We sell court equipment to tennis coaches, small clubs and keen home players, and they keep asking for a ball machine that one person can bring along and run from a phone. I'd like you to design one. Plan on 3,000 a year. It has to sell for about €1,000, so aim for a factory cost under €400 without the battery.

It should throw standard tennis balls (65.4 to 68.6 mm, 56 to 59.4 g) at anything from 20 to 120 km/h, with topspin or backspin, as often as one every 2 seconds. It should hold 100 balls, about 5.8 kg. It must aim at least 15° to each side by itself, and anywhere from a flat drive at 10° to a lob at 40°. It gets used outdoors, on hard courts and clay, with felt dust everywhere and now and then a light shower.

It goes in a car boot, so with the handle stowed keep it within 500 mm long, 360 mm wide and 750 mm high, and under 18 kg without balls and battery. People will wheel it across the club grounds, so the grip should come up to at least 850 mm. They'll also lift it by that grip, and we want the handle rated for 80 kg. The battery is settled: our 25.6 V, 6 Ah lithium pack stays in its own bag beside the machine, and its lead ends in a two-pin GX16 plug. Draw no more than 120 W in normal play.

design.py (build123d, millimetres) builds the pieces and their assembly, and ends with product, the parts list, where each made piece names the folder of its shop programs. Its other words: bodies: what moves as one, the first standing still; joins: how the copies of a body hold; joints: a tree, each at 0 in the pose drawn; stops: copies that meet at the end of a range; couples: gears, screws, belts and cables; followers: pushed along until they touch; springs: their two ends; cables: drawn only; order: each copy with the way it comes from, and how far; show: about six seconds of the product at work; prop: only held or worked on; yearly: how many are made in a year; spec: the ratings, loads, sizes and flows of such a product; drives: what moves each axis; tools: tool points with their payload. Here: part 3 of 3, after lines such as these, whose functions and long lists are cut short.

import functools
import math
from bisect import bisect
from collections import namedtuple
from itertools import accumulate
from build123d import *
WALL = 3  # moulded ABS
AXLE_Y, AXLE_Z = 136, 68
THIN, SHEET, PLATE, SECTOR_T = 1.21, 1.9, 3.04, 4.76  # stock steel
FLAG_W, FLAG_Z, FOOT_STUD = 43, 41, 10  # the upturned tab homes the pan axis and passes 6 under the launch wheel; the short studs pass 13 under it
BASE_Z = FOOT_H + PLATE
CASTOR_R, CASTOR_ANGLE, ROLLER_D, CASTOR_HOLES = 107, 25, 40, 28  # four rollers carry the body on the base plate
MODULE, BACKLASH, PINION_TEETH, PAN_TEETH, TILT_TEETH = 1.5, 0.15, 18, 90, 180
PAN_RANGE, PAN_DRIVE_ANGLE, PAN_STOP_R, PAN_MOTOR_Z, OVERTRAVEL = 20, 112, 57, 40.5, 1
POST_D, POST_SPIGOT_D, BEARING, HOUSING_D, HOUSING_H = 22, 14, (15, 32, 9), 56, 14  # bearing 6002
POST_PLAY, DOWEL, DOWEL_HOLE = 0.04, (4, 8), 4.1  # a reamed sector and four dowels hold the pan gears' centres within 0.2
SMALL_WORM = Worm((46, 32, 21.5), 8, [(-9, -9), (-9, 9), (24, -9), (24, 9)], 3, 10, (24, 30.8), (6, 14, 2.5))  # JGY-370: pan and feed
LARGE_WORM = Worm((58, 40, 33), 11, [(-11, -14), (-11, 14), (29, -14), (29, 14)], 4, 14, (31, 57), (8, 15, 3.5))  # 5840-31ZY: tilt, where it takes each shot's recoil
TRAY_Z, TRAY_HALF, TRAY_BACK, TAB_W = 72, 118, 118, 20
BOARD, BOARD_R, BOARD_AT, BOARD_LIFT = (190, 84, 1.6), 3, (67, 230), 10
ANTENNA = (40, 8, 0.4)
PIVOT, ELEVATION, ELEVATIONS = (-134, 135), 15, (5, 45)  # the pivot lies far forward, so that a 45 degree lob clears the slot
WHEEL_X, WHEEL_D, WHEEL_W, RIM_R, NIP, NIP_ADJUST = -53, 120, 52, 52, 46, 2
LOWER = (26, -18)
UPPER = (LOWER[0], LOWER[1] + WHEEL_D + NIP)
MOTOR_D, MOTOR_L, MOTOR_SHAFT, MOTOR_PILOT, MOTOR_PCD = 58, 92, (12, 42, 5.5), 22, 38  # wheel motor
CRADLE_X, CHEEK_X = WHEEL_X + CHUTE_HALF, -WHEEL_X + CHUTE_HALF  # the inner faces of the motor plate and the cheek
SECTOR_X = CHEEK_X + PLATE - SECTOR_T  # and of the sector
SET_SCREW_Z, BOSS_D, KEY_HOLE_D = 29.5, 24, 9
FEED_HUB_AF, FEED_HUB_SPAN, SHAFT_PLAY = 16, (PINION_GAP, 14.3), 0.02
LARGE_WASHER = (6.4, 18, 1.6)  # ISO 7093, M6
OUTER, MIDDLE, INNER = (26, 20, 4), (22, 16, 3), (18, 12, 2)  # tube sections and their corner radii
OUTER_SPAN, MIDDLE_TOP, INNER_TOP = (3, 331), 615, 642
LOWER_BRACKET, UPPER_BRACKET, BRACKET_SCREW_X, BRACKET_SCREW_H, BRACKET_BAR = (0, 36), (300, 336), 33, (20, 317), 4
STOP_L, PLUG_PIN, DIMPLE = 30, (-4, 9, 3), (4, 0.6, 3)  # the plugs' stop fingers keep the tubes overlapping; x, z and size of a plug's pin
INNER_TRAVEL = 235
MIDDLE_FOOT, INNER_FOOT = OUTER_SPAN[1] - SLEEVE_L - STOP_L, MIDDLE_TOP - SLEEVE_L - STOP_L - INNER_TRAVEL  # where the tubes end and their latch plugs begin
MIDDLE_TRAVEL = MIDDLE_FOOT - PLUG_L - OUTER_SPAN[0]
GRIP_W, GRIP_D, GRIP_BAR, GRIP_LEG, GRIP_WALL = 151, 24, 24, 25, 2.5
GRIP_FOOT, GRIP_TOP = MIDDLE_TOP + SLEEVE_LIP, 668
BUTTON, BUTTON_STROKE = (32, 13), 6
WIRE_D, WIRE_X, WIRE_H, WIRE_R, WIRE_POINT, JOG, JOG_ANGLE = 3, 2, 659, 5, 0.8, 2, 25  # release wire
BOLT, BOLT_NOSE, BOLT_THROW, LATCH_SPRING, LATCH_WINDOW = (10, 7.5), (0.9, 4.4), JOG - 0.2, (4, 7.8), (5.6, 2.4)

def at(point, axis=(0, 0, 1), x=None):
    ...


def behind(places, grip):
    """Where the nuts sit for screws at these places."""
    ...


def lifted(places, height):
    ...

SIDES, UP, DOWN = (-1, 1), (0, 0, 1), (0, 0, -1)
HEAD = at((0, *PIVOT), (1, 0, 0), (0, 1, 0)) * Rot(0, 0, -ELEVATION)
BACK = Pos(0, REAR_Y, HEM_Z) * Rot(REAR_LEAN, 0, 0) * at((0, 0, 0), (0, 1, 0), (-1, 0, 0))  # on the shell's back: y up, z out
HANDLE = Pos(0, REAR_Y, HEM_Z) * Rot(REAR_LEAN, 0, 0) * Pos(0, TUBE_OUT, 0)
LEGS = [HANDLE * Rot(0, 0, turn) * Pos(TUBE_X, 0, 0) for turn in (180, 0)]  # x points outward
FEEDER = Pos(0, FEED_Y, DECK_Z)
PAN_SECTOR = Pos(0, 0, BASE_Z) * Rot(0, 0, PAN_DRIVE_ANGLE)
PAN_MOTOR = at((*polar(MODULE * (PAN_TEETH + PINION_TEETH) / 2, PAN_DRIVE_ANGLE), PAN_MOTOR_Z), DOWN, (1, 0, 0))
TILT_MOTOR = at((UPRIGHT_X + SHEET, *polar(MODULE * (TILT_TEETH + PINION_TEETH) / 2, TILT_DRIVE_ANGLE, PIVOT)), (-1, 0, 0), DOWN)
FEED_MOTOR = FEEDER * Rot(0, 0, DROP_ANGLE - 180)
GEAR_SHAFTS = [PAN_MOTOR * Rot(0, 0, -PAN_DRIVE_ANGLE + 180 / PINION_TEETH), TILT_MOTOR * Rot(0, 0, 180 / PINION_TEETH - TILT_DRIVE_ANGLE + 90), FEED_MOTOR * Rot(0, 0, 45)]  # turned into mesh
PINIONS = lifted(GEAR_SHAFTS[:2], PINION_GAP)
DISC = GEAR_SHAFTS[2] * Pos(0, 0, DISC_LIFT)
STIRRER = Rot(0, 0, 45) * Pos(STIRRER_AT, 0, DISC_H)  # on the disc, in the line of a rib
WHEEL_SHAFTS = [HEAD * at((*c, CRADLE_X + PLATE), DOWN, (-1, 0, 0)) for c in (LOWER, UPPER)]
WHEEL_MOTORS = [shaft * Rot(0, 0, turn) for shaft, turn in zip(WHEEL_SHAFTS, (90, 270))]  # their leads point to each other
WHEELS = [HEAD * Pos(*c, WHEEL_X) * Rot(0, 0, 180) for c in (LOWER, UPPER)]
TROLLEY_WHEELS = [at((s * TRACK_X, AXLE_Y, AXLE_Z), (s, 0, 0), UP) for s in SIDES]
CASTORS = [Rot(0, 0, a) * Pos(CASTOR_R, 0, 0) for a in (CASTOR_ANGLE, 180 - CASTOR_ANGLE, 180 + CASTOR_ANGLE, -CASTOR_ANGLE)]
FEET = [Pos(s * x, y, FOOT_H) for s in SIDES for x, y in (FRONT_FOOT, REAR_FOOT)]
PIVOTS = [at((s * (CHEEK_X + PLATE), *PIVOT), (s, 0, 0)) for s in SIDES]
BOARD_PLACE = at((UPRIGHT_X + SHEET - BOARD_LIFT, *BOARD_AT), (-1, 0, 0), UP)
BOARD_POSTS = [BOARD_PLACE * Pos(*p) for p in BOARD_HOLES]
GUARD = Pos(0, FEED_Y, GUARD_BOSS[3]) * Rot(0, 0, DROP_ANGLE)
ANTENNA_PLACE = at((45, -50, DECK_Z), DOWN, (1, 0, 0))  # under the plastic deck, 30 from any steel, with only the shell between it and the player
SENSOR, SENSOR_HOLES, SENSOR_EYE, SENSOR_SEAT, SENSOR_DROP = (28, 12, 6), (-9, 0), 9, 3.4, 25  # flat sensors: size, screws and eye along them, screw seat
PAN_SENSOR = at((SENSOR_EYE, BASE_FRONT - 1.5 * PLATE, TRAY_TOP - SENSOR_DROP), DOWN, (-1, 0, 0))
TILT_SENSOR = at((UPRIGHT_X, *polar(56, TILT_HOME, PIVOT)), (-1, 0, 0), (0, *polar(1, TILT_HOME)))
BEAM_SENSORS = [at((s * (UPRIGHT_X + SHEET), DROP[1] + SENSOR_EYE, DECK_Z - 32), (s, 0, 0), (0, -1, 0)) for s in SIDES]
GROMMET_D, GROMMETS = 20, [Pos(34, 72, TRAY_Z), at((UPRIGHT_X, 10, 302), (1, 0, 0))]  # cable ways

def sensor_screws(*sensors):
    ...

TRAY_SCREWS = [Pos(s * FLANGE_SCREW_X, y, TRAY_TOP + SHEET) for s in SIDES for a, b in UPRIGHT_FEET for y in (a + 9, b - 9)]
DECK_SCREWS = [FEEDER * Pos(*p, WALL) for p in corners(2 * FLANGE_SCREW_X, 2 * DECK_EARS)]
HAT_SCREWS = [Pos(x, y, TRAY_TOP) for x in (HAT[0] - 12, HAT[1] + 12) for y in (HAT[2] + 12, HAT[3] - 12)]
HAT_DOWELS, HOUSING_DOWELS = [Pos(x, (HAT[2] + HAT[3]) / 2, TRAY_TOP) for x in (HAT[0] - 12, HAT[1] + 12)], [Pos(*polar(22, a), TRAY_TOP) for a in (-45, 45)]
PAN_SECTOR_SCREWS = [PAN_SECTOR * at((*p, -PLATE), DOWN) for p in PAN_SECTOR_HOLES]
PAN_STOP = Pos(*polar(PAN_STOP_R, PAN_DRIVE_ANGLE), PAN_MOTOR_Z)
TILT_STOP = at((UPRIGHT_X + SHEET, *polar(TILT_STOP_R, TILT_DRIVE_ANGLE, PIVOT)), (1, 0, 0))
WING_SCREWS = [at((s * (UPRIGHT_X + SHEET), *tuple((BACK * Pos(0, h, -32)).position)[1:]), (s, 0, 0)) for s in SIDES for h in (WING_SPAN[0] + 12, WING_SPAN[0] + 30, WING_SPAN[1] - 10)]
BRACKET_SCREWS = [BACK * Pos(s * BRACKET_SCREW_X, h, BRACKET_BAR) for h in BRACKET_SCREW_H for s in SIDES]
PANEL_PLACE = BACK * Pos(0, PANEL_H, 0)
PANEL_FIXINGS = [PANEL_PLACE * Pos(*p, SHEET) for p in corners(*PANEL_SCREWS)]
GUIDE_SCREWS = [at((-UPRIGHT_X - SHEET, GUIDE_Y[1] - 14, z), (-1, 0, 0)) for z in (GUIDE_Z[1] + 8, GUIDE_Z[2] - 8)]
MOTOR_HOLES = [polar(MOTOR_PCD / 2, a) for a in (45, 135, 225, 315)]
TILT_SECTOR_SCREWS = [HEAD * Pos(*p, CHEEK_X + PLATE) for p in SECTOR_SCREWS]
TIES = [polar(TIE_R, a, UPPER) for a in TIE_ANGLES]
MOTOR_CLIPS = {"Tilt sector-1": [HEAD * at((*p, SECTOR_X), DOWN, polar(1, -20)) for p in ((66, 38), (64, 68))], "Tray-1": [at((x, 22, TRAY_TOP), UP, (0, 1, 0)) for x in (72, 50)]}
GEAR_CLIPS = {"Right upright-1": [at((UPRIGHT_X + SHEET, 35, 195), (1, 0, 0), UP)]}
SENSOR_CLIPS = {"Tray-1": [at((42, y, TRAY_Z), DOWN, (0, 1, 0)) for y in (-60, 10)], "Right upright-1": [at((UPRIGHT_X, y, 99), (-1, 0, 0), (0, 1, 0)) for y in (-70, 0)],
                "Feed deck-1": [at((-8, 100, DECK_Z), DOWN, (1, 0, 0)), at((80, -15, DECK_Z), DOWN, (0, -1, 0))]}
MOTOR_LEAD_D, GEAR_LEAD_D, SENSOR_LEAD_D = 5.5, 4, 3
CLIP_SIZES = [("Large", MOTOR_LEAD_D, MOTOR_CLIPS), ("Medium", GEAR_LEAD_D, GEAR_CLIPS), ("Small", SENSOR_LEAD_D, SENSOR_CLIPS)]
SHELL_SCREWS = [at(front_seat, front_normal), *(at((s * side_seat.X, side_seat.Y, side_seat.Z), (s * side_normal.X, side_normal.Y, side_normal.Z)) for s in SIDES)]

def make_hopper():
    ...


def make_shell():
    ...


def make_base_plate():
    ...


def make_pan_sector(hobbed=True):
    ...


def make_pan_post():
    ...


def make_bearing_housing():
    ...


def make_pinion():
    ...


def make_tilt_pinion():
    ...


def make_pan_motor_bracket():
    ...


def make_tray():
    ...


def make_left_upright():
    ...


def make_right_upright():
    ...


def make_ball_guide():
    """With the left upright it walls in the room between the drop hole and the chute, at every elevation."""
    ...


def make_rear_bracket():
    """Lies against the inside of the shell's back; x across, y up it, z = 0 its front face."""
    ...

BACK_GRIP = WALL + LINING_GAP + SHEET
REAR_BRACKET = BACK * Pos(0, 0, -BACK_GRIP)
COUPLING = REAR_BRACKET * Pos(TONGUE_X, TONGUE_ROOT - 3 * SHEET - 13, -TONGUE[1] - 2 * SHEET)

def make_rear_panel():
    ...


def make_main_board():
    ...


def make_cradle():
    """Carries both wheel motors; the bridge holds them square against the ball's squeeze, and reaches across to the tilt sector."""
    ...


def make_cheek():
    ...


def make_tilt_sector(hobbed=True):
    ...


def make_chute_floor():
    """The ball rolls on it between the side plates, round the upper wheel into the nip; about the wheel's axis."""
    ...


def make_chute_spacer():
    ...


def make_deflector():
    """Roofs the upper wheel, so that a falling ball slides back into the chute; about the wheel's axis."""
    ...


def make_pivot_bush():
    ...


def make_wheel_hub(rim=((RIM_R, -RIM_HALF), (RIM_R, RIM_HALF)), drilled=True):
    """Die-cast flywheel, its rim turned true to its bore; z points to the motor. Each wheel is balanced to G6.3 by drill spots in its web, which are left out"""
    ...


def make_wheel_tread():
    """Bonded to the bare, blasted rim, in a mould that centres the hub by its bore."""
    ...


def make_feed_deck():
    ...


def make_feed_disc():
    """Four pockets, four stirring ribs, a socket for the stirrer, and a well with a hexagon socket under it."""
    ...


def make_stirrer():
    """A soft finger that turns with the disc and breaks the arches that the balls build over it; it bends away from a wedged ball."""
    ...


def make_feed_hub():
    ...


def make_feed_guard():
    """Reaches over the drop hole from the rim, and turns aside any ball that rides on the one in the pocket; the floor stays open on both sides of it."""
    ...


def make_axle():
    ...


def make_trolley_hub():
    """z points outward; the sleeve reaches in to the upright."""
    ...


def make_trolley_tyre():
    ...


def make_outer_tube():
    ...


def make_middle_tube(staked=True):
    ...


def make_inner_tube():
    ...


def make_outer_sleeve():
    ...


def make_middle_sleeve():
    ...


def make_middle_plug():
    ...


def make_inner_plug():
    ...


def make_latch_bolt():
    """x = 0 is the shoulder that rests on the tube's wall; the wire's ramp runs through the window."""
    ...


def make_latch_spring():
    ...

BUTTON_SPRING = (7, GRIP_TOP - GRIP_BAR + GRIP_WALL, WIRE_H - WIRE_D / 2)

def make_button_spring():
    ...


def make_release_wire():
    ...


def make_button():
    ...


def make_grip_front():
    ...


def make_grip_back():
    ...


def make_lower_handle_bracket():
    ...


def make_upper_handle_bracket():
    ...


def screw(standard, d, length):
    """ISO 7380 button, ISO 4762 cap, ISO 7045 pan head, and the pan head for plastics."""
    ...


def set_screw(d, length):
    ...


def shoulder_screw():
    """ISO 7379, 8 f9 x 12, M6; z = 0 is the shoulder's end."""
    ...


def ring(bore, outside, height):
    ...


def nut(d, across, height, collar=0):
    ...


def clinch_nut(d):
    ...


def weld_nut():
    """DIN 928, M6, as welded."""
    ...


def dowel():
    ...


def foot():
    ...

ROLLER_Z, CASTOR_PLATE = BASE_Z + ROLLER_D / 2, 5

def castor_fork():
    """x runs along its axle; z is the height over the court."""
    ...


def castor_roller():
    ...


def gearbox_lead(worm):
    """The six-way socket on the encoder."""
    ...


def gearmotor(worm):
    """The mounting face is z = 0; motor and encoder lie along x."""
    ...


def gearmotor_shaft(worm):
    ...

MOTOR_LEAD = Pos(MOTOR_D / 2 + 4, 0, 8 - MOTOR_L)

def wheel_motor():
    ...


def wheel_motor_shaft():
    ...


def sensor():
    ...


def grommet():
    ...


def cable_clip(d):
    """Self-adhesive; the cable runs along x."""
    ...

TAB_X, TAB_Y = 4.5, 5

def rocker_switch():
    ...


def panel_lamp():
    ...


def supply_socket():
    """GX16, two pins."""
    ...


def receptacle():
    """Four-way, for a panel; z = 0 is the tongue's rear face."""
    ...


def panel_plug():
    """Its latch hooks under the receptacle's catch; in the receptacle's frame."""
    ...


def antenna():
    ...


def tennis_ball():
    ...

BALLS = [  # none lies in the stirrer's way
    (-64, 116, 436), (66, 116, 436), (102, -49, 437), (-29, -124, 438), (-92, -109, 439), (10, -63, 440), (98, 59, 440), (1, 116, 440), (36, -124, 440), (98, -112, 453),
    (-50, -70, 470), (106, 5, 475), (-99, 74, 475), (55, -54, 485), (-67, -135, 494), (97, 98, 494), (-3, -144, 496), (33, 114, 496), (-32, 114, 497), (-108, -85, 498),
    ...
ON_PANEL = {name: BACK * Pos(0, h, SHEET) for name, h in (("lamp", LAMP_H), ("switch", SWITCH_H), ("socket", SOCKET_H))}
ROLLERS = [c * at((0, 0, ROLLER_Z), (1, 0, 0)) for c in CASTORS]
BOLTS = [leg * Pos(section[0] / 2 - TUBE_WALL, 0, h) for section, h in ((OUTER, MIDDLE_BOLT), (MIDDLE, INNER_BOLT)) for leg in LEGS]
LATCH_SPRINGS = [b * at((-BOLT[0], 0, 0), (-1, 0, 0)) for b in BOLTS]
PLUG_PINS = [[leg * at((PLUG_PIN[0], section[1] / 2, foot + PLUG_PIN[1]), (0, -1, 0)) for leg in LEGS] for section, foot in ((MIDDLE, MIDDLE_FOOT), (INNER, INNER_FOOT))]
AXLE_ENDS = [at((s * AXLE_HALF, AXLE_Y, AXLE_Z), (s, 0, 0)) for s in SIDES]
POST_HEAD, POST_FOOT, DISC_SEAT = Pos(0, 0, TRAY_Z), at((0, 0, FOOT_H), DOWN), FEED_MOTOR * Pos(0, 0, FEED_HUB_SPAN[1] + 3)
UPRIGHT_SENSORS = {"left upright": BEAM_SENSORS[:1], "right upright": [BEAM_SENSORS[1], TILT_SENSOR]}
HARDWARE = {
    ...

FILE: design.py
    "Set screw M4": {name: [w * at((MOTOR_SHAFT[2] + 6, 0, SET_SCREW_Z), (1, 0, 0))] for name, w in zip(("lower wheel", "upper wheel"), WHEELS)},
    "Dowel": {"pan drive dowels": lifted(HAT_DOWELS, -DOWEL[1]), "housing dowels": lifted(HOUSING_DOWELS, -DOWEL[1])},
    "Washer M3": {"disc washer": [DISC_SEAT]},
    "Large washer M6": {"post head washer": [POST_HEAD], "axle washers": AXLE_ENDS},
    "Large washer M8": {"post foot washer": [POST_FOOT]},
    "Lock nut M5": {"pan sector nuts": behind(PAN_SECTOR_SCREWS, PLATE + SECTOR_T), "tilt sector nuts": behind(TILT_SECTOR_SCREWS, PLATE + SECTOR_T)},
    "Weld nut M6": {"left pivot nut": behind(PIVOTS[:1], PLATE), "right pivot nut": behind(PIVOTS[1:], SECTOR_T)},
    "Clinch nut M3": {f"{k} nuts": behind(sensor_screws(*v), SENSOR_SEAT + SHEET) for k, v in UPRIGHT_SENSORS.items()},
    "Clinch nut M4": {"tray nuts": behind(TRAY_SCREWS, 2 * SHEET) + behind(SHELL_SCREWS, BACK_GRIP), "pan drive nuts": behind(HAT_SCREWS, 2 * SHEET), "left upright nuts": behind(DECK_SCREWS[:2], WALL + SHEET),
                      "right upright nuts": behind(DECK_SCREWS[2:], WALL + SHEET), "rear bracket nuts": behind(WING_SCREWS, 2 * SHEET) + behind(PANEL_FIXINGS, SHEET + BACK_GRIP),
                      "guide nuts": behind(GUIDE_SCREWS, SHEET + THIN)},
    "Clinch nut M5": {"pan drive nuts": behind([PAN_STOP], SHEET), "right upright nuts": behind([TILT_STOP], SHEET), "rear bracket nuts": behind(BRACKET_SCREWS, BRACKET_BAR + BACK_GRIP)},
    "Standoff M3x10": {"right upright nuts": lifted(BOARD_POSTS, -BOARD_LIFT)},
    "Standoff M3x25": {"tray nuts": lifted(sensor_screws(PAN_SENSOR), -SENSOR_SEAT - SENSOR_DROP)},
}


def places(kind):
    return [place for group in HARDWARE[kind].values() for place in group]


def copies(piece, where):
    return [place * piece for place in where]


if __name__ == "__main__":
    assembly = Compound(children=[
        Location() * make_base_plate(),  # Base plate-1
        *copies(foot(), FEET),  # Foot
        Pos(0, 0, BASE_Z) * make_pan_post(),  # Pan post-1
        PAN_SECTOR * make_pan_sector(),  # Pan sector-1
        Pos(0, 0, TRAY_Z - BEARING[2]) * ring(BEARING[0], 20.4, BEARING[2]),  # Pan bearing inner ring-1
        Pos(0, 0, TRAY_Z - BEARING[2]) * ring(20.5, BEARING[1], BEARING[2]),  # Pan bearing outer ring-1
        Pos(0, 0, TRAY_Z) * make_bearing_housing(),  # Bearing housing-1
        Location() * make_tray(),  # Tray-1
        *copies(castor_fork(), CASTORS),  # Castor fork
        *copies(castor_roller(), ROLLERS),  # Castor roller
        Location() * make_pan_motor_bracket(),  # Pan motor bracket-1
        PAN_MOTOR * gearmotor(SMALL_WORM),  # Pan gearmotor-1
        GEAR_SHAFTS[0] * gearmotor_shaft(SMALL_WORM),  # Pan gearmotor shaft-1
        TILT_MOTOR * gearmotor(LARGE_WORM),  # Tilt gearmotor-1
        GEAR_SHAFTS[1] * gearmotor_shaft(LARGE_WORM),  # Tilt gearmotor shaft-1
        FEED_MOTOR * gearmotor(SMALL_WORM),  # Feed gearmotor-1
        GEAR_SHAFTS[2] * gearmotor_shaft(SMALL_WORM),  # Feed gearmotor shaft-1
        PINIONS[0] * make_pinion(),  # Pinion-1
        PINIONS[1] * make_tilt_pinion(),  # Tilt pinion-1
        Location() * make_left_upright(),  # Left upright-1
        Location() * make_right_upright(),  # Right upright-1
        *copies(make_pivot_bush(), lifted(PIVOTS, 0.25)),  # Pivot bush
        Location() * make_ball_guide(),  # Ball guide-1
        REAR_BRACKET * make_rear_bracket(),  # Rear bracket-1
        COUPLING * receptacle(),  # Panel receptacle-1
        COUPLING * panel_plug(),  # Panel plug-1
        BOARD_PLACE * make_main_board(),  # Main board-1
        ANTENNA_PLACE * antenna(),  # Antenna-1
        *copies(sensor(), [PAN_SENSOR, TILT_SENSOR]),  # Home sensor
        BEAM_SENSORS[0] * sensor(),  # Beam emitter-1
        BEAM_SENSORS[1] * sensor(),  # Beam receiver-1
        *copies(grommet(), GROMMETS),  # Grommet
        *copies(cable_clip(MOTOR_LEAD_D), sum(MOTOR_CLIPS.values(), [])),  # Large cable clip
        *copies(cable_clip(GEAR_LEAD_D), sum(GEAR_CLIPS.values(), [])),  # Medium cable clip
        *copies(cable_clip(SENSOR_LEAD_D), sum(SENSOR_CLIPS.values(), [])),  # Small cable clip
        HEAD * make_cradle(),  # Cradle-1
        HEAD * Pos(0, 0, -CHEEK_X - PLATE) * make_cheek(),  # Cheek-1
        HEAD * Pos(0, 0, SECTOR_X) * make_tilt_sector(),  # Tilt sector-1
        HEAD * Pos(*UPPER, WHEEL_X) * make_chute_floor(),  # Chute floor-1
        *copies(make_chute_spacer(), [HEAD * Pos(*p, WHEEL_X) for p in TIES]),  # Chute spacer

        HEAD * Pos(*UPPER, WHEEL_X) * make_deflector(),  # Deflector-1
        *copies(wheel_motor(), WHEEL_MOTORS),  # Wheel motor
        *copies(wheel_motor_shaft(), WHEEL_SHAFTS),  # Wheel motor shaft
        *copies(make_wheel_hub(), WHEELS),  # Wheel hub
        *copies(make_wheel_tread(), WHEELS),  # Wheel tread
        FEEDER * make_feed_deck(),  # Feed deck-1
        GEAR_SHAFTS[2] * Pos(0, 0, FEED_HUB_SPAN[0]) * make_feed_hub(),  # Feed hub-1
        DISC * make_feed_disc(),  # Feed disc-1
        DISC * STIRRER * make_stirrer(),  # Stirrer-1
        Location() * make_shell(),  # Shell-1
        Location() * make_hopper(),  # Hopper-1
        *copies(tennis_ball(), [Pos(p) for p in BALLS]),  # Tennis ball
        GUARD * make_feed_guard(),  # Feed guard-1
        PANEL_PLACE * make_rear_panel(),  # Rear panel-1
        ON_PANEL["lamp"] * panel_lamp(),  # Power lamp-1
        behind([ON_PANEL["lamp"]], SHEET)[0] * nut(8, 10, 2.5),  # Lamp nut-1
        ON_PANEL["switch"] * rocker_switch(),  # Main switch-1
        ON_PANEL["socket"] * supply_socket(),  # Supply socket-1
        behind([ON_PANEL["socket"]], SHEET)[0] * nut(16, 19, 3),  # Socket nut-1
        at((0, AXLE_Y, AXLE_Z), (1, 0, 0)) * make_axle(),  # Axle-1
        *copies(make_trolley_hub(), TROLLEY_WHEELS),  # Trolley hub
        *copies(make_trolley_tyre(), TROLLEY_WHEELS),  # Trolley tyre
        HANDLE * make_lower_handle_bracket(),  # Lower handle bracket-1
        HANDLE * make_upper_handle_bracket(),  # Upper handle bracket-1
        *copies(make_outer_tube(), LEGS),  # Outer tube
        *copies(make_middle_tube(), LEGS),  # Middle tube
        *copies(make_inner_tube(), LEGS),  # Inner tube
        *copies(make_outer_sleeve(), lifted(LEGS, OUTER_SPAN[1])),  # Outer sleeve
        *copies(make_middle_sleeve(), lifted(LEGS, MIDDLE_TOP)),  # Middle sleeve
        *copies(make_middle_plug(), lifted(LEGS, MIDDLE_FOOT)),  # Middle plug
        *copies(make_inner_plug(), lifted(LEGS, INNER_FOOT)),  # Inner plug
        *copies(ring(1.8, PLUG_PIN[2], MIDDLE[1]), PLUG_PINS[0]),  # Long spring pin
        *copies(ring(1.8, PLUG_PIN[2], INNER[1]), PLUG_PINS[1]),  # Short spring pin
        *copies(make_latch_bolt(), BOLTS),  # Latch bolt
        *copies(make_latch_spring(), LATCH_SPRINGS),  # Latch spring
        HANDLE * make_release_wire(),  # Release wire-1
        HANDLE * make_button(),  # Button-1
        HANDLE * Pos(0, 0, BUTTON_SPRING[1]) * make_button_spring(),  # Button spring-1
        HANDLE * make_grip_front(),  # Grip front-1
        HANDLE * Rot(0, 0, 180) * make_grip_back(),  # Grip back-1
        *copies(screw("ISO7045", 3, 6), places("Screw M3x6")),  # Screw M3x6
        *copies(screw("ISO7045", 3, 8), places("Screw M3x8")),  # Screw M3x8
        *copies(screw("ISO7045", 3, 10), places("Screw M3x10")),  # Screw M3x10
        *copies(screw("ISO7380", 4, 8), places("Screw M4x8")),  # Screw M4x8
        *copies(screw("ISO7380", 4, 10), places("Screw M4x10")),  # Screw M4x10
        *copies(screw("ISO7045", 4, 10), places("Cover screw")),  # Cover screw
        *copies(screw("ISO7380", 5, 12), places("Screw M5x12")),  # Screw M5x12
        *copies(screw("ISO7380", 5, 16), places("Screw M5x16")),  # Screw M5x16
        *copies(screw("ISO7380", 6, 12), places("Screw M6x12")),  # Screw M6x12
        *copies(screw("ISO7380", 8, 16), places("Screw M8x16")),  # Screw M8x16
        *copies(screw("ISO4762", 5, 14), places("Pan stop screw")),  # Pan stop screw
        *copies(screw("ISO4762", 5, 14), places("Tilt stop screw")),  # Tilt stop screw
        *copies(screw("ISO4762", 6, 12), places("Axle screw")),  # Axle screw
        *copies(shoulder_screw(), places("Shoulder screw")),  # Shoulder screw
        *copies(screw("TAPPING", 2.9, 16), places("Grip screw")),  # Grip screw
        *copies(screw("TAPPING", 4.2, 13), places("Guard screw")),  # Guard screw
        *copies(screw("TAPPING", 4.2, 13), places("Stirrer screw")),  # Stirrer screw
        *copies(set_screw(3, 6), places("Set screw M3")),  # Set screw M3
        *copies(set_screw(4, 6), places("Set screw M4")),  # Set screw M4
        *copies(ring(3.2, 7, 0.5), places("Washer M3")),  # Washer M3
        *copies(ring(*LARGE_WASHER), places("Large washer M6")),  # Large washer M6
        *copies(ring(8.4, 24, 2), places("Large washer M8")),  # Large washer M8
        *copies(nut(5, 8, 4.7, 1.5), places("Lock nut M5")),  # Lock nut M5
        *copies(weld_nut(), places("Weld nut M6")),  # Weld nut M6
        *copies(clinch_nut(3), places("Clinch nut M3")),  # Clinch nut M3
        *copies(clinch_nut(4), places("Clinch nut M4")),  # Clinch nut M4
        *copies(clinch_nut(5), places("Clinch nut M5")),  # Clinch nut M5
        *copies(ring(3, 4.2, BOARD_LIFT), places("Standoff M3x10")),  # Standoff M3x10
        *copies(ring(3, 4.2, SENSOR_DROP), places("Standoff M3x25")),  # Standoff M3x25
        *copies(dowel(), places("Dowel")),  # Dowel
    ])


# ================================================================ product
def n(name, *numbers):
    return [f"{name}-{k}" for k in numbers or (1,)]


def fasteners(*groups):
    """The copies' names and places in these groups of HARDWARE."""
    return {f"{kind}-{k}": place for kind, where in HARDWARE.items() for k, (group, place) in enumerate(((g, p) for g in where for p in where[g]), 1) if group in groups}


def xyz(place, *point):
    return [round(c, 3) for c in (place * Pos(*point)).position]


def way(place, x=0, y=0, z=1):
    return [round(c, 5) for c in (place * Pos(x, y, z)).position - place.position]


def made(name, material, finish, **more):
    return {name: {"folder": name.lower().replace(" ", "_").replace("-", "_"), "material": material, "finish": finish, **more}}


def thread(male, d, pitch, start, end, x=0, y=0):
    return {"male": male, "d": d, "pitch": pitch, "from": [x, y, start], "to": [x, y, end]}


def worm_unit(axis, worm, model, rating, grams):
    name, pitch, end = f"{model} 24 V DC motor with worm gear and encoder, {rating}", {3: 0.5, 4: 0.7}[worm.screw], worm.shaft[1]
    return {f"{axis} gearmotor": {"bought": name, "finish": "zinc steel", "grams": grams[0], "threads": [thread(False, worm.screw, pitch, 0, -worm.screw - 4, *p) for p in worm.holes]},
            f"{axis} gearmotor shaft": {"bought": name, "finish": "steel", "grams": grams[1], "threads": [thread(False, 3, 0.5, end, end - 9)]}}


def hinge(name, on, place, **more):
    return {"name": name, "type": "hinge", "on": on, "moves": name, "at": xyz(place), "axis": way(place), **more}


def slide(name, on, place, axis, travel, **more):
    return {"name": name, "type": "slide", "on": on, "moves": name, "at": xyz(place), "axis": axis, "range": travel, **more}


def put(names, side=None, travel=40, **more):
    return {"put": names, **({"from": list(side), "travel": travel} if side else {}), **more}


def fit(*groups, travel=14):
    """Steps that put in the fasteners of these groups, each along its own axis."""
    steps = {}
    for name, place in fasteners(*groups).items():
        steps.setdefault(tuple(way(place, z=-1 if name.startswith("Standoff") else 1)), []).append(name)
    return [put(names, side, travel) for side, names in steps.items()]


CLIPS = {f"{size} cable clip-{k}": clip for size, _, where in CLIP_SIZES for k, clip in enumerate(((host, p) for host in where for p in where[host]), 1)}


def clips(*hosts):
    return [name for name, (host, _) in CLIPS.items() if host in hosts]


def stick(host):
    return [put([name], way(CLIPS[name][1]), 10) for name in clips(host)]


def clipped(place, d, x):
    """The point on a lead's axis at x from this clip."""
    return xyz(place, x, 0, 1 + d / 2)


def group(name, *steps):
    return {"group": name, "steps": list(steps)}


def cable(d, *through, finish="black rubber"):
    """Points on the body, or (body, point)."""
    return {"d": d, "finish": finish, "through": [list(p) if isinstance(p[0], str) else ["pan", list(p)] for p in through]}


def laid(d, *way_points, on="pan"):
    """Points along a lead of diameter d that runs straight from corner to corner, and bends round each at 3.4 diameters."""
    path = FilletPolyline(*map(tuple, way_points), radius=3.4 * d)
    steps = math.ceil(path.length / d / 1.8)
    return [(on, [round(c, 2) for c in path @ (k / steps)]) for k in range(steps + 1)]


def lead(d, *way_points, finish="black rubber"):
    return cable(d, *laid(d, *way_points), finish=finish)


# Sockets on the main board, in its x (up) and y (back); all face the open room beside the launch head
SOCKETS = {"supply": (-20, 35), "lamp": (9, 35), "lower wheel": (-89, -18), "upper wheel": (-89, 18), "pan": (-16, -35), "pan home": (-22, -8), "tilt": (48, -35), "tilt home": (20, -35),
           "beam receiver": (72, -35), "feed": (88, -8), "beam emitter": (88, 16), "antenna": (66, 32.4)}


def plugged(socket, height=30, aside=0):
    """A lead's last corner, over its socket, and its end in the plug."""
    x, y = SOCKETS[socket]
    return xyz(BOARD_PLACE, x + aside, y, height), xyz(BOARD_PLACE, x + aside, y, BOARD[2] + 2)


def sensor_lead(place, length):
    return xyz(place, -SENSOR[0] / 2, 0, 3), xyz(place, -SENSOR[0] / 2 - length, 0, 3)


def motor_lead(k, socket, loop):
    """From a wheel motor to its clip on the head, in a free loop to its clip on the tray, and up to the board."""
    d, head, tray = MOTOR_LEAD_D, MOTOR_CLIPS["Tilt sector-1"][k], MOTOR_CLIPS["Tray-1"][k]
    on_head = laid(d, xyz(WHEEL_MOTORS[k] * MOTOR_LEAD), xyz(head, -42, 0, 8), clipped(head, d, -4), on="tilt")
    return cable(d, *on_head, *(("tilt", p) for p in (clipped(head, d, 7), *loop[:2])), *loop[2:], *laid(d, clipped(tray, d, -7), clipped(tray, d, 28), *plugged(socket, 42)))


STEEL, BLACK, COVER, POWDER, TUBE = "mild steel S235", "#1c1c1e plastic", "#2b2b2d plastic", "#1a1a1b paint", "aluminium 6063-T6"
LEFT, RIGHT, FRONT, REAR = (-1, 0, 0), (1, 0, 0), (0, -1, 0), (0, 1, 0)
ALONG, AGAINST, OUT = way(HANDLE), way(HANDLE, z=-1), way(BACK)
WHEEL_MOTOR, CASTOR = "24 V 50 W 6000 rpm DC motor with Hall sensor, 58 x 92, 12 mm shaft", "rigid castor 40 x 14 with two tapped holes M4"
LATCHES = ["left lower latch", "right lower latch", "left upper latch", "right upper latch"]
POLES = ((1, "red plastic"), (-1, "black plastic"))
BALL_NAMES = n("Tennis ball", *range(1, len(BALLS) + 1))
NUT_HOSTS = {"tray nuts": "Tray-1", "pan drive nuts": "Pan motor bracket-1", "left upright nuts": "Left upright-1", "right upright nuts": "Right upright-1", "rear bracket nuts": "Rear bracket-1",
             "guide nuts": "Ball guide-1", "pan drive dowels": "Pan motor bracket-1", "housing dowels": "Bearing housing-1"}

BODIES = {
    "base": [*n("Base plate"), *n("Foot", 1, 2, 3, 4), *n("Pan post"), *n("Pan sector"), *n("Pan bearing inner ring"), *fasteners("pan sector", "pan sector nuts", "post head", "post foot", "post head washer", "post foot washer")],
    "pan": [*(f"{name}-1" for name in ("Tray", "Bearing housing", "Pan bearing outer ring", "Pan motor bracket", "Pan gearmotor", "Tilt gearmotor", "Feed gearmotor", "Left upright", "Right upright", "Rear bracket", "Main board",
                                       "Antenna", "Beam emitter", "Beam receiver", "Feed deck", "Shell", "Hopper", "Feed guard", "Rear panel", "Power lamp", "Lamp nut", "Main switch", "Supply socket", "Socket nut",
                                       "Panel receptacle", "Panel plug", "Ball guide", "Axle", "Lower handle bracket", "Upper handle bracket")),
            *(f"{name}-{k}" for name in ("Pivot bush", "Home sensor", "Grommet", "Outer tube", "Outer sleeve") for k in (1, 2)), *n("Castor fork", 1, 2, 3, 4), *BALL_NAMES, *clips("Tray-1", "Right upright-1", "Feed deck-1"),
            *fasteners(*NUT_HOSTS, "pan gearmotor", "tilt gearmotor", "feed gearmotor", "board", "guide", "pan sensor", "left upright sensors", "right upright sensors", "left feet", "right feet", "deck", "pan drive", "housing", "wings",
                       "shell", "panel", "castors", "handle", "axle", "axle washers", "pan stop", "tilt stop", "guard")],
    "tilt": [*n("Cradle"), *n("Cheek"), *n("Tilt sector"), *n("Deflector"), *n("Chute floor"), *n("Chute spacer", 1, 2, 3), *n("Wheel motor", 1, 2), *clips("Tilt sector-1"),
             *fasteners("wheel motors", "tilt sector", "tilt sector nuts", "cheek", "spacers", "left pivot", "right pivot", "left pivot nut", "right pivot nut")],
    **{name: [*n("Wheel motor shaft", k), *n("Wheel hub", k), *n("Wheel tread", k), *fasteners(name)] for k, name in enumerate(("lower wheel", "upper wheel"), 1)},
    "feed": [*n("Feed gearmotor shaft"), *n("Feed hub"), *n("Feed disc"), *n("Stirrer"), *fasteners("feed disc", "disc washer", "stirrer")],
    "pan pinion": [*n("Pan gearmotor shaft"), *n("Pinion", 1), *fasteners("pan pinion")],
    "tilt pinion": [*n("Tilt gearmotor shaft"), *n("Tilt pinion"), *fasteners("tilt pinion")],
    **{f"roller {k}": n("Castor roller", k) for k in (1, 2, 3, 4)},
    **{f"{side} trolley wheel": [*n("Trolley hub", k), *n("Trolley tyre", k)] for k, side in enumerate(("left", "right"), 1)},
    "middle stage": [*n("Middle tube", 1, 2), *n("Middle sleeve", 1, 2), *n("Middle plug", 1, 2), *n("Long spring pin", 1, 2), *n("Latch spring", 1, 2)],
    "inner stage": [*n("Inner tube", 1, 2), *n("Inner plug", 1, 2), *n("Short spring pin", 1, 2), *n("Latch spring", 3, 4), *n("Grip front"), *n("Grip back"), *n("Button spring"), *fasteners("grip")],
    "button": [*n("Button"), *n("Release wire")],
    **{name: n("Latch bolt", k) for k, name in enumerate(LATCHES, 1)},
}


def latch_steps(plug_name, leg, k):
    side = way(LEGS[leg], 1, 0, 0)
    return [group(f"latch {k}", put(n(plug_name, leg + 1)), put(n("Latch spring", k), side, 22), put(n("Latch bolt", k), side, 16)), put([f"@latch {k}"], AGAINST, 240)]


def unlatched(latches):
    return {**dict.fromkeys(latches, -BOLT_THROW), "button": BUTTON_STROKE}


def bolts_in(*numbers):
    return {f"Latch bolt-{k}": way(BOLTS[k - 1], -BOLT_THROW, 0, 0) for k in numbers}


ORDER = [
    put(n("Base plate")), put(n("Foot", 1, 2, 3, 4), DOWN, 25), put(n("Pan post"), UP), *fit("post foot washer"), *fit("post foot", travel=20), put(n("Pan sector"), UP, 55), *fit("pan sector", travel=18), *fit("pan sector nuts"),
    group("turntable", put(n("Tray")), *fit("tray nuts", travel=27), put(n("Grommet", 1), UP, 8), put(n("Home sensor", 1), DOWN), *fit("pan sensor"), *stick("Tray-1"),
          *(put([*n("Castor fork", k), *n("Castor roller", k)], DOWN) for k in (1, 2, 3, 4)), *fit("castors"),
          group("pan bearing", put(n("Bearing housing")), *fit("housing dowels"), put([*n("Pan bearing outer ring"), *n("Pan bearing inner ring")], UP, 12)), put(["@pan bearing"], DOWN), *fit("housing"),
          group("pan drive", put(n("Pan motor bracket")), *fit("pan drive nuts", "pan drive dowels"), put([*n("Pan gearmotor"), *n("Pan gearmotor shaft")], UP), *fit("pan gearmotor"), put(n("Pinion"), DOWN),
                *fit("pan pinion"), *fit("pan stop", travel=20)),
          put(["@pan drive"], DOWN), *fit("pan drive")),
    put(["@turntable"], UP, 60), *fit("post head washer"), *fit("post head"),
    group("left wall", put(n("Left upright")), *fit("left upright nuts"), put(n("Pivot bush", 1), RIGHT, 16)), put(["@left wall"], UP), *fit("left feet"),
    group("launch head", put(n("Cradle")), *(put([*n("Wheel motor", k), *n("Wheel motor shaft", k)], RIGHT, 110) for k in (1, 2)), *fit("wheel motors"),
          *(step for k, name in enumerate(("lower wheel", "upper wheel"), 1) for step in (group(name, put(n("Wheel hub", k)), put(n("Wheel tread", k), LEFT, 60)), put([f"@{name}"], LEFT, 50), *fit(name))),
          put(n("Chute spacer", 1, 2, 3), LEFT), *fit("spacers"),
          group("chute", put(n("Cheek")), *fit("left pivot nut"), put([*n("Chute floor"), *n("Deflector")], RIGHT, 15)), put(["@chute"], LEFT, 90), *fit("cheek"),
          group("sector", put(n("Tilt sector")), *fit("right pivot nut")), put(["@sector"], RIGHT), *fit("tilt sector", travel=18), *fit("tilt sector nuts"), *stick("Tilt sector-1")),
    put(["@launch head"], UP, 300), *fit("left pivot", travel=25), put(n("Beam emitter"), LEFT), *fit("left upright sensors"),
    group("guide", put(n("Ball guide")), *fit("guide nuts")), put(["@guide"], UP, 160), *fit("guide"),
    group("right wall", put(n("Right upright")), *fit("right upright nuts"), put(n("Pivot bush", 2), LEFT, 16), put(n("Grommet", 2), RIGHT, 8), put(n("Beam receiver"), RIGHT), put(n("Home sensor", 2), LEFT),
          *fit("right upright sensors"), *stick("Right upright-1"), put([*n("Tilt gearmotor"), *n("Tilt gearmotor shaft")], RIGHT), *fit("tilt gearmotor"), put(n("Tilt pinion"), LEFT, 20), *fit("tilt pinion"),
          put(n("Main board"), LEFT), *fit("board")),
    put(["@right wall"], RIGHT, 60), *fit("right feet"), *fit("right pivot", travel=25), *fit("tilt stop", travel=18),
    group("back", put(n("Rear bracket")), *fit("rear bracket nuts"), put(n("Panel receptacle"), OUT, 70)), put(["@back"], REAR, 80), *fit("wings"),
    group("feeder", put(n("Feed deck")), put([*n("Feed gearmotor"), *n("Feed gearmotor shaft")], DOWN), *fit("feed gearmotor"), *stick("Feed deck-1"), put(n("Antenna"), DOWN, 10),
          put(n("Feed hub"), UP, 50), group("disc", put(n("Feed disc")), put(n("Stirrer"), UP, 20), *fit("stirrer", travel=45)), put(["@disc"], UP, 50), *fit("disc washer", travel=45), *fit("feed disc", travel=50)),
    put(["@feeder"], UP), *fit("deck"),
    group("shell", put(n("Shell")), put(n("Feed guard"), UP, 20), *fit("guard")),
    put(["@shell"], UP, 400), *fit("shell"), put(n("Panel plug"), OUT, 60),
    group("panel", put(n("Rear panel")), put([*n("Power lamp"), *n("Main switch"), *n("Supply socket")], OUT, 25), put([*n("Lamp nut"), *n("Socket nut")], way(BACK, z=-1), 22)), put(["@panel"], OUT), *fit("panel"),
    put(n("Axle"), LEFT, 310), *(step for k, side in ((1, LEFT), (2, RIGHT)) for step in (group(f"trolley wheel {k}", put(n("Trolley hub", k)), put(n("Trolley tyre", k), side)), put([f"@trolley wheel {k}"], side, 60))),
    *fit("axle washers"), *fit("axle"),
    group("handle", put(n("Release wire")), put(n("Inner tube", 1, 2), AGAINST, 380), put(n("Middle sleeve", 1, 2), AGAINST, 350), *latch_steps("Inner plug", 0, 3), *latch_steps("Inner plug", 1, 4), put(n("Short spring pin", 1, 2), OUT, 20),
          put(n("Middle tube", 1, 2), AGAINST, 350, aside=bolts_in(3, 4)), put(n("Upper handle bracket"), AGAINST, 70), put(n("Outer sleeve", 1, 2), AGAINST, 70), *latch_steps("Middle plug", 0, 1), *latch_steps("Middle plug", 1, 2),
          put(n("Long spring pin", 1, 2), OUT, 24, aside={"Upper handle bracket-1": way(HANDLE, z=10)}),
          put(n("Outer tube", 1, 2), AGAINST, 70, aside=bolts_in(1, 2)), put(n("Lower handle bracket"), AGAINST), put(n("Button"), ALONG), put(n("Button spring"), AGAINST),
          put(n("Grip front"), way(BACK, z=-1)), put(n("Grip back"), OUT), *fit("grip", travel=25)),
    put(["@handle"], OUT), *fit("handle"), put(n("Hopper"), ALONG, 340), *(put([name], UP, 740 - p[2]) for name, p in zip(BALL_NAMES, BALLS)),
]

product = {
    "name": "Smart tennis ball machine",
    "yearly": 3000,
    "pieces": {
        **made("Shell", "ABS", COVER), **made("Hopper", "ABS", COVER),  # a warning printed on the shell, beside the launch slot, tells people to keep out until the wheels stand still
        **{k: v for name in ("Tray", "Left upright", "Right upright", "Rear bracket", "Rear panel", "Pan motor bracket", "Cradle", "Cheek", "Chute floor", "Deflector", "Ball guide") for k, v in made(name, STEEL, POWDER).items()},
        **made("Base plate", STEEL, "zinc steel"), **made("Pan sector", STEEL, "blackened steel"), **made("Tilt sector", "structural steel S355", "blackened steel"), **made("Latch bolt", STEEL, "zinc steel"),
        **made("Pan post", "free-cutting steel 11SMnPb30", "blackened steel"), **made("Pinion", "steel C45", "blackened steel"), **made("Tilt pinion", "steel C45", "blackened steel"),
        **made("Bearing housing", "aluminium 6061-T6", "aluminium"), **made("Pivot bush", "phosphor bronze", "bronze"), **made("Axle", STEEL, "zinc steel"),
        **made("Chute spacer", "aluminium 6061-T6", "aluminium"), **made("Feed hub", "aluminium 6061-T6", "aluminium"), **made("Feed guard", "stainless steel 304", "stainless steel"),
        **made("Wheel hub", "aluminium A380", "#1a1a1b paint"), **made("Wheel tread", "rubber NR", "#38383a rubber"),
        **made("Feed deck", "ABS", BLACK), **made("Feed disc", "ABS", BLACK), **made("Stirrer", "TPU", "#202022 rubber"), **made("Main board", "FR4", "green plastic"),
        **made("Trolley hub", "PP", "#8c8c8e plastic"), **made("Trolley tyre", "foam", "#202022 rubber"),
        **{k: v for name in ("Outer tube", "Inner tube") for k, v in made(name, TUBE, "#1a1a1b anodised").items()}, **made("Middle tube", TUBE, "#1a1a1b anodised", set=True),
        **{k: v for name in ("Outer sleeve", "Middle sleeve") for k, v in made(name, "PA6", BLACK).items()},
        **{k: v for name in ("Middle plug", "Inner plug") for k, v in made(name, "PA6-GF30", BLACK).items()},
        **{k: v for name in ("Grip front", "Grip back") for k, v in made(name, "PA6-GF30", "#262628 plastic").items()},
        **{k: v for name in ("Button", "Lower handle bracket", "Upper handle bracket") for k, v in made(name, "ABS", "#262628 plastic").items()},
        **made("Release wire", "stainless steel 304", "stainless steel", flexible=True),
        **{k: v for name in ("Latch spring", "Button spring") for k, v in made(name, "spring steel", "steel").items()},
        **worm_unit("Pan", SMALL_WORM, "JGY-370", "340:1, 20 rpm, 1.2 N m", (160, 5)), **worm_unit("Feed", SMALL_WORM, "JGY-370", "600:1, 10 rpm, 2.2 N m", (160, 5)),
        **worm_unit("Tilt", LARGE_WORM, "5840-31ZY", "200:1, 40 rpm, 3 N m, gearbox 7 N m", (350, 10)),
        "Wheel motor": {"bought": WHEEL_MOTOR, "finish": "#1a1a1b paint", "grams": 780, "threads": [thread(False, 4, 0.7, 0, -9.5, *p) for p in MOTOR_HOLES]},
        "Wheel motor shaft": {"bought": WHEEL_MOTOR, "finish": "steel", "grams": 100},
        "Castor fork": {"bought": CASTOR, "finish": "#1a1a1b paint", "material": STEEL, "grams": 45, "threads": [thread(False, 4, 0.7, TRAY_Z, TRAY_Z - CASTOR_PLATE, 0, s * CASTOR_HOLES / 2) for s in SIDES]},
        "Castor roller": {"bought": CASTOR, "finish": BLACK, "material": "PA6", "grams": 18},
        "Foot": {"bought": "rubber foot 36 x 21 with M6 x 10 stud", "finish": "black rubber", "grams": 28, "threads": [thread(True, 6, 1, 0, FOOT_STUD)]},
        "Pan bearing inner ring": {"bought": "BEARING 6002"}, "Pan bearing outer ring": {"bought": "BEARING 6002"},
        "Home sensor": {"bought": "flat inductive proximity sensor 24 V NPN, 4 mm range", "finish": BLACK, "grams": 8},
        "Beam emitter": {"bought": "flat through-beam sensor, emitter, 24 V", "finish": BLACK, "grams": 6},
        "Beam receiver": {"bought": "flat through-beam sensor, receiver, 24 V NPN", "finish": BLACK, "grams": 6},
        "Tennis ball": {"bought": "tennis ball, ITF type 2", "finish": "#a9cc1e felt", "material": "felt", "grams": 58, "prop": True},
        "Grommet": {"bought": "rubber grommet 20 x 16", "finish": "black rubber", "material": "rubber", "grams": 2},
        **{f"{size} cable clip": {"bought": f"self-adhesive cable clip for {d} mm cable", "finish": BLACK, "material": "PA6", "grams": 0.5} for size, d, _ in CLIP_SIZES},
        "Main switch": {"bought": "double-pole rocker switch 24 x 21, 28 V DC 10 A, four 4.8 push-on tabs", "finish": BLACK, "grams": 8},
        "Power lamp": {"bought": "8 mm panel lamp, green LED, 24 V 15 mA, two 2.8 push-on tabs", "finish": "green plastic", "grams": 4, "threads": [thread(True, 8, 0.75, 0, -12)]},
        "Lamp nut": {"bought": "panel nut M8 x 0.75", "finish": "chrome", "grams": 1, "threads": [thread(False, 8, 0.75, 0, 2.5)]},
        "Supply socket": {"bought": "GX16 panel socket, 2 pins, 10 A", "finish": "chrome", "grams": 12, "threads": [thread(True, 16, 1, 0, -10)]},
        "Socket nut": {"bought": "panel nut M16 x 1", "finish": "chrome", "grams": 3, "threads": [thread(False, 16, 1, 0, 3)]},
        "Panel receptacle": {"bought": "keyed four-way panel receptacle, 4.2 pitch, 9 A a pin", "finish": "white plastic", "material": "PA6", "grams": 3},
        "Panel plug": {"bought": "keyed four-way latching plug, 4.2 pitch, 9 A a pin", "finish": "white plastic", "material": "PA6", "grams": 2},
        "Antenna": {"bought": "self-adhesive 2.4 GHz film antenna 40 x 8 with U.FL lead", "finish": BLACK, "grams": 0.4},
        "Weld nut M6": {"bought": "DIN 928 square weld nut M6", "finish": "blackened steel", "material": STEEL, "grams": 3, "threads": [thread(False, 6, 1, 0, 5)]},
        "Shoulder screw": {"bought": "ISO 7379 shoulder screw 8 x 12, M6", "finish": "blackened steel", "grams": 12, "threads": [thread(True, 6, 1, 0, -11)]},
        "Large washer M6": {"bought": "ISO 7093 large washer M6", "finish": "zinc steel", "grams": 2.8}, "Large washer M8": {"bought": "ISO 7093 large washer M8", "finish": "zinc steel", "grams": 6.2},
        # Every machine screw that has no lock nut comes with a thread-locking patch.
        **{f"Screw {size}": {"bought": f"ISO7045 {size}"} for size in ("M3x6", "M3x8", "M3x10")},
        **{f"Screw {size}": {"bought": f"ISO7380 {size}"} for size in ("M4x8", "M4x10", "M5x16", "M6x12", "M8x16")}, "Screw M5x12": {"bought": "ISO7380 M5x12", "finish": "zinc steel"},
        **{f"Clinch nut {size}": {"bought": f"CLINCH {size}"} for size in ("M3", "M4", "M5")},
        **{f"Standoff {size}": {"bought": f"STANDOFF {size}"} for size in ("M3x10", "M3x25")},
        **{f"Set screw {size}": {"bought": f"ISO4026 {size}x6"} for size in ("M3", "M4")},
        "Cover screw": {"bought": "ISO7045 M4x10", "finish": "stainless steel"}, "Grip screw": {"bought": "TAPPING 2.9x16", "finish": "blackened steel"},
        "Guard screw": {"bought": "TAPPING 4.2x13", "finish": "stainless steel"}, "Axle screw": {"bought": "ISO4762 M6x12", "finish": "zinc steel"},
        "Stirrer screw": {"bought": "TAPPING 4.2x13", "finish": "stainless steel"},
        "Pan stop screw": {"bought": "ISO4762 M5x14"}, "Tilt stop screw": {"bought": "ISO4762 M5x14"}, "Dowel": {"bought": "ISO2338 4x8"},
        "Washer M3": {"bought": "ISO7089 M3"}, "Lock nut M5": {"bought": "ISO7040 M5"},
        **{f"{name} spring pin": {"bought": f"ISO 8752 spring pin 3 x {section[1]}", "finish": "blackened steel", "grams": 0.5} for name, section in (("Long", MIDDLE), ("Short", INNER))},
    },
    "bodies": BODIES,
    "joins": [
        *([name, host, "press"] for where, host in NUT_HOSTS.items() for name in fasteners(where)),
        ["Pan bearing outer ring-1", "Bearing housing-1", "press"], ["Pivot bush-1", "Left upright-1", "press"], ["Pivot bush-2", "Right upright-1", "press"],
        ["Grommet-1", "Tray-1", "snap"], ["Grommet-2", "Right upright-1", "snap"], ["Main switch-1", "Rear panel-1", "snap"], ["Hopper-1", "Shell-1", "rests"],
        ["Panel receptacle-1", "Rear bracket-1", "snap"], ["Panel plug-1", "Panel receptacle-1", "snap"],
        ["Chute floor-1", "Cheek-1", "weld"], ["Deflector-1", "Cheek-1", "weld"], ["Weld nut M6-1", "Cheek-1", "weld"], ["Weld nut M6-2", "Tilt sector-1", "weld"],
        *([name, host, "glue"] for name, (host, _) in CLIPS.items()), ["Antenna-1", "Feed deck-1", "glue"],
        *([f"{a}-{k}", f"{b}-{k}", how] for k in (1, 2) for a, b, how in (("Wheel tread", "Wheel hub", "overmould"), ("Trolley tyre", "Trolley hub", "overmould"), ("Middle tube", "Middle sleeve", "stake"),
                                                                         ("Long spring pin", "Middle tube", "press"), ("Short spring pin", "Inner tube", "press"))),
    ],
    "joints": [
        hinge("pan", "base", Pos(0, 0, TRAY_Z - BEARING[2] / 2), range=[-PAN_RANGE, PAN_RANGE]),
        hinge("tilt", "pan", at((0, *PIVOT), LEFT), range=[e - ELEVATION for e in ELEVATIONS]),
        hinge("lower wheel", "tilt", WHEELS[0]), hinge("upper wheel", "tilt", WHEELS[1]), hinge("feed", "pan", FEEDER),
        hinge("pan pinion", "pan", PAN_MOTOR), hinge("tilt pinion", "pan", TILT_MOTOR),
        *(hinge(f"roller {k}", "pan", place) for k, place in enumerate(ROLLERS, 1)),
        hinge("left trolley wheel", "pan", TROLLEY_WHEELS[0]), hinge("right trolley wheel", "pan", TROLLEY_WHEELS[1]),
        slide("middle stage", "pan", HANDLE * Pos(0, 0, MIDDLE_FOOT), ALONG, [-MIDDLE_TRAVEL, 0], after=unlatched(LATCHES[:2]), holds_by=["Latch bolt-1", "Outer tube-1"]),
        slide("inner stage", "middle stage", HANDLE * Pos(0, 0, INNER_FOOT), ALONG, [0, INNER_TRAVEL], after=unlatched(LATCHES[2:]), holds_by=["Latch bolt-3", "Middle tube-1"]),
        slide("button", "inner stage", HANDLE * Pos(0, 0, WIRE_H), AGAINST, [0, BUTTON_STROKE]),
        *(slide(name, "middle stage" if k < 2 else "inner stage", BOLTS[k], way(BOLTS[k], 1, 0, 0), [-JOG, 0]) for k, name in enumerate(LATCHES)),
    ],
    "stops": [
        {"joint": "middle stage", "at": 0, "between": ["Middle plug-1", "Outer sleeve-1"]}, {"joint": "middle stage", "at": -MIDDLE_TRAVEL, "between": ["Middle plug-1", "Lower handle bracket-1"]},
        {"joint": "inner stage", "at": 0, "between": ["Grip front-1", "Middle sleeve-1"]}, {"joint": "inner stage", "at": INNER_TRAVEL, "between": ["Inner plug-1", "Middle sleeve-1"]},
        {"joint": "button", "at": 0, "between": ["Button-1", "Grip front-1"]}, {"joint": "button", "at": BUTTON_STROKE, "between": ["Button-1", "Grip front-1"]},
    ],
    "couples": [
        {"follows": "pan pinion", "drive": "pan", "ratio": -PAN_TEETH / PINION_TEETH, "between": ["Pinion-1", "Pan sector-1"]},
        {"follows": "tilt pinion", "drive": "tilt", "ratio": -TILT_TEETH / PINION_TEETH, "between": ["Tilt pinion-1", "Tilt sector-1"]},
    ],
    "followers": [{"joint": name, "between": [f"Latch bolt-{k}", "Release wire-1"], "toward": 1} for k, name in enumerate(LATCHES, 1)],
    "springs": [
        {"copy": "Button spring-1", "from": ["inner stage", xyz(HANDLE, 0, 0, BUTTON_SPRING[1])], "to": ["button", xyz(HANDLE, 0, 0, BUTTON_SPRING[2])]},
        *({"copy": f"Latch spring-{k + 1}", "from": ["middle stage" if k < 2 else "inner stage", xyz(LATCH_SPRINGS[k], 0, 0, LATCH_SPRING[1])], "to": [name, xyz(LATCH_SPRINGS[k])]} for k, name in enumerate(LATCHES)),
    ],
    "drives": [
        {"joint": "pan", "by": ["Pan gearmotor-1", "Pan gearmotor shaft-1"], "rated": 5.4, "peak": 10, "speed": 24, "brake": True},
        {"joint": "tilt", "by": ["Tilt gearmotor-1", "Tilt gearmotor shaft-1"], "rated": 27, "peak": 45, "speed": 24, "brake": True},  # a shot's recoil is about 40 N m; locked, it bears 70
        {"joint": "feed", "by": ["Feed gearmotor-1", "Feed gearmotor shaft-1"], "rated": 2.2, "peak": 2.5, "speed": 60, "brake": True},
        *({"joint": name, "by": [f"Wheel motor-{k}", f"Wheel motor shaft-{k}"], "rated": 0.08, "peak": 0.16, "speed": 36000} for k, name in enumerate(("lower wheel", "upper wheel"), 1)),
    ],
    "tools": [{"on": "Cradle-1", "at": xyz(HEAD, LOWER[0], (LOWER[1] + UPPER[1]) / 2, WHEEL_X), "payload_kg": 0.058}, {"on": "Hopper-1", "at": [0, -20, 540], "payload_kg": 5.8}],

    # Rails: 25.6 V from the external 6 Ah pack, which has its own protection, through socket, two-pole main switch, keyed plug and a self-resetting 9 A fuse (5 A running, 9 A peak);
    # 5 V 1 A from the board's step-down converter; 3.3 V 0.5 A from its regulator.
    # The main switch is the stop: it cuts every drive. A diode in each wheel's feed keeps its motor from driving the rail, so controller, pan, tilt and feed stop at once, held by their worms;
    # both wheel relays drop and lay 4.7 ohm across the motors, which stand still in about 13 s.
    # Lower and upper wheel motor: a relay and a 47 A MOSFET with flywheel diode each, held to 4.4 A by the controller, which reads a shunt; five cores (motor, 3.3 V, Hall pulse, ground) to a keyed VH plug.
    # The controller also drops a relay to slow its wheel between shots: 6000 to 4000 rpm in 2 s. The upper motor's two power cores are crossed in its plug, so that it turns against the lower one.
    # Pan, tilt and feed gearmotor: a DRV8871 bridge each, limited to the drive's peak torque (0.56, 1.36 and 0.33 A); six cores (motor, 3.3 V, encoder A and B, ground) to a keyed XH plug.
    # A jammed feeder stalls at that limit; the controller sees its encoder stop, and runs the disc on the other way round. Pan parks at 0 after each drill, so that the feet stand square for wheeling.
    # Pan and tilt home sensor, beam receiver: 25.6 V, open collector to a controller input, three cores. Beam emitter and power lamp: 25.6 V, two cores. Antenna: coaxial lead to the controller.
    # The rear panel is wired on the bench to one plug, on a loop that lets the panel be held aside. Each wheel motor's loop is 40 longer than its clips are apart at the lowest elevation.
    "cables": [
        *(cable(2.4, xyz(ON_PANEL["socket"], 3 * s, 0, -15), xyz(ON_PANEL["socket"], 3 * s, 2, -27), xyz(ON_PANEL["switch"], s * TAB_X, -9, -31), xyz(ON_PANEL["switch"], s * TAB_X, -TAB_Y, -19.5), finish=finish)
          for s, finish in POLES),
        *(lead(2.4, xyz(ON_PANEL["switch"], s * TAB_X, TAB_Y, -19.5), xyz(ON_PANEL["switch"], s * TAB_X, TAB_Y, -33 - 2 * s), xyz(COUPLING, -46 - 2 * s, -20, 14 - 2 * s), xyz(COUPLING, -46 - 2 * s, -2, 25 + 2 * s),
               xyz(COUPLING, 2 * s, -2, 28 + s), xyz(COUPLING, 2 * s, -2, 18), finish=finish) for s, finish in POLES),
        lead(2, xyz(ON_PANEL["lamp"], 0, 0, -18), xyz(ON_PANEL["lamp"], 0, 0, -26), xyz(COUPLING, -44, 4, 24), xyz(COUPLING, -44, 20, 30), xyz(COUPLING, -24, 14, 32), xyz(COUPLING, -1, 2, 27), xyz(COUPLING, 0, 2, 18)),
        *(lead(2.4, xyz(COUPLING, 2 * s, -2, -16), xyz(COUPLING, 2 * s, -2, -28 - 2 * s), (32, 76 - 2 * s, 207), *plugged("supply", 40, 2 * s), finish=finish) for s, finish in POLES),
        lead(2, xyz(COUPLING, 0, 2, -16), xyz(COUPLING, 0, 2, -28), (32, 76, 222), *plugged("lamp")),
        motor_lead(0, "lower wheel", [(78, -48, 136), (50, -49, 122), (33, -28, 92), (66, 0, 79)]),
        motor_lead(1, "upper wheel", [(75, -44, 151), (40, -56, 133), (19, -32, 104), (46, 1, 80)]),
        lead(GEAR_LEAD_D, xyz(PAN_MOTOR * gearbox_lead(SMALL_WORM)), xyz(GROMMETS[0], 3, 2, 40), *plugged("pan", 54)),
        lead(SENSOR_LEAD_D, *sensor_lead(PAN_SENSOR, 19), clipped(SENSOR_CLIPS["Tray-1"][0], SENSOR_LEAD_D, -16), clipped(SENSOR_CLIPS["Tray-1"][1], SENSOR_LEAD_D, 14), (32, 50, 67.5), xyz(GROMMETS[0], -3, -2, -4.5),
             xyz(GROMMETS[0], -3, 6, 40), *plugged("pan home", 60)),
        lead(GEAR_LEAD_D, xyz(TILT_MOTOR * gearbox_lead(LARGE_WORM), 0, -7, 1.5), (133, 35, 95), *(clipped(GEAR_CLIPS["Right upright-1"][0], GEAR_LEAD_D, x) for x in (-40, 40)), (124, 14, 300), (62, 12, 300), *plugged("tilt")),
        lead(SENSOR_LEAD_D, *sensor_lead(TILT_SENSOR, 22), clipped(SENSOR_CLIPS["Right upright-1"][0], SENSOR_LEAD_D, -40), clipped(SENSOR_CLIPS["Right upright-1"][1], SENSOR_LEAD_D, 21.5), (97, 21.5, 270), (60, 20, 272),
             *plugged("tilt home")),
        lead(GEAR_LEAD_D, xyz(FEED_MOTOR * gearbox_lead(SMALL_WORM)), *plugged("feed")),
        lead(SENSOR_LEAD_D, *sensor_lead(BEAM_SENSORS[1], 16), (124, 36, 314), (124, 8, 305), (56, 7, 305), *plugged("beam receiver", 36)),
        lead(SENSOR_LEAD_D, *sensor_lead(BEAM_SENSORS[0], 40), (-110, 100, 358), (-70, 102, 358), (-48, 100, 347), *(clipped(SENSOR_CLIPS["Feed deck-1"][0], SENSOR_LEAD_D, x) for x in (-14, 60)), *plugged("beam emitter", 36)),
        lead(1.2, xyz(ANTENNA_PLACE, ANTENNA[0] / 2, 0, 1), *(clipped(SENSOR_CLIPS["Feed deck-1"][1], SENSOR_LEAD_D, x) for x in (33, -16)), (80, 30, 342), (78, 96, 334), *plugged("antenna", 12)),
    ],
    "order": ORDER,
    "show": [
        {"move": {"lower wheel": 720, "upper wheel": -720, "feed": 45}, "seconds": 1},
        {"move": {"pan": -PAN_RANGE, "tilt": -8, "lower wheel": 2160, "upper wheel": -2160, "feed": 135}, "seconds": 1.5},
        {"move": {"pan": PAN_RANGE, "tilt": 28, "lower wheel": 4320, "upper wheel": -4320, "feed": 270}, "seconds": 2.2},
        {"move": {"pan": 0, "tilt": 0, "lower wheel": 5760, "upper wheel": -5760, "feed": 360}, "seconds": 1.5},
    ],
    "spec": {"size": [320, 435, None], "grams": 14800, "volts": 25.6, "watts": 120,
             "loads": [{"on": "Grip front-1", "newtons": 785, "way": ALONG, "at": xyz(HANDLE, 0, -GRIP_D / 4, GRIP_TOP - GRIP_BAR)}]},  # the handle is rated for 80 kg
}
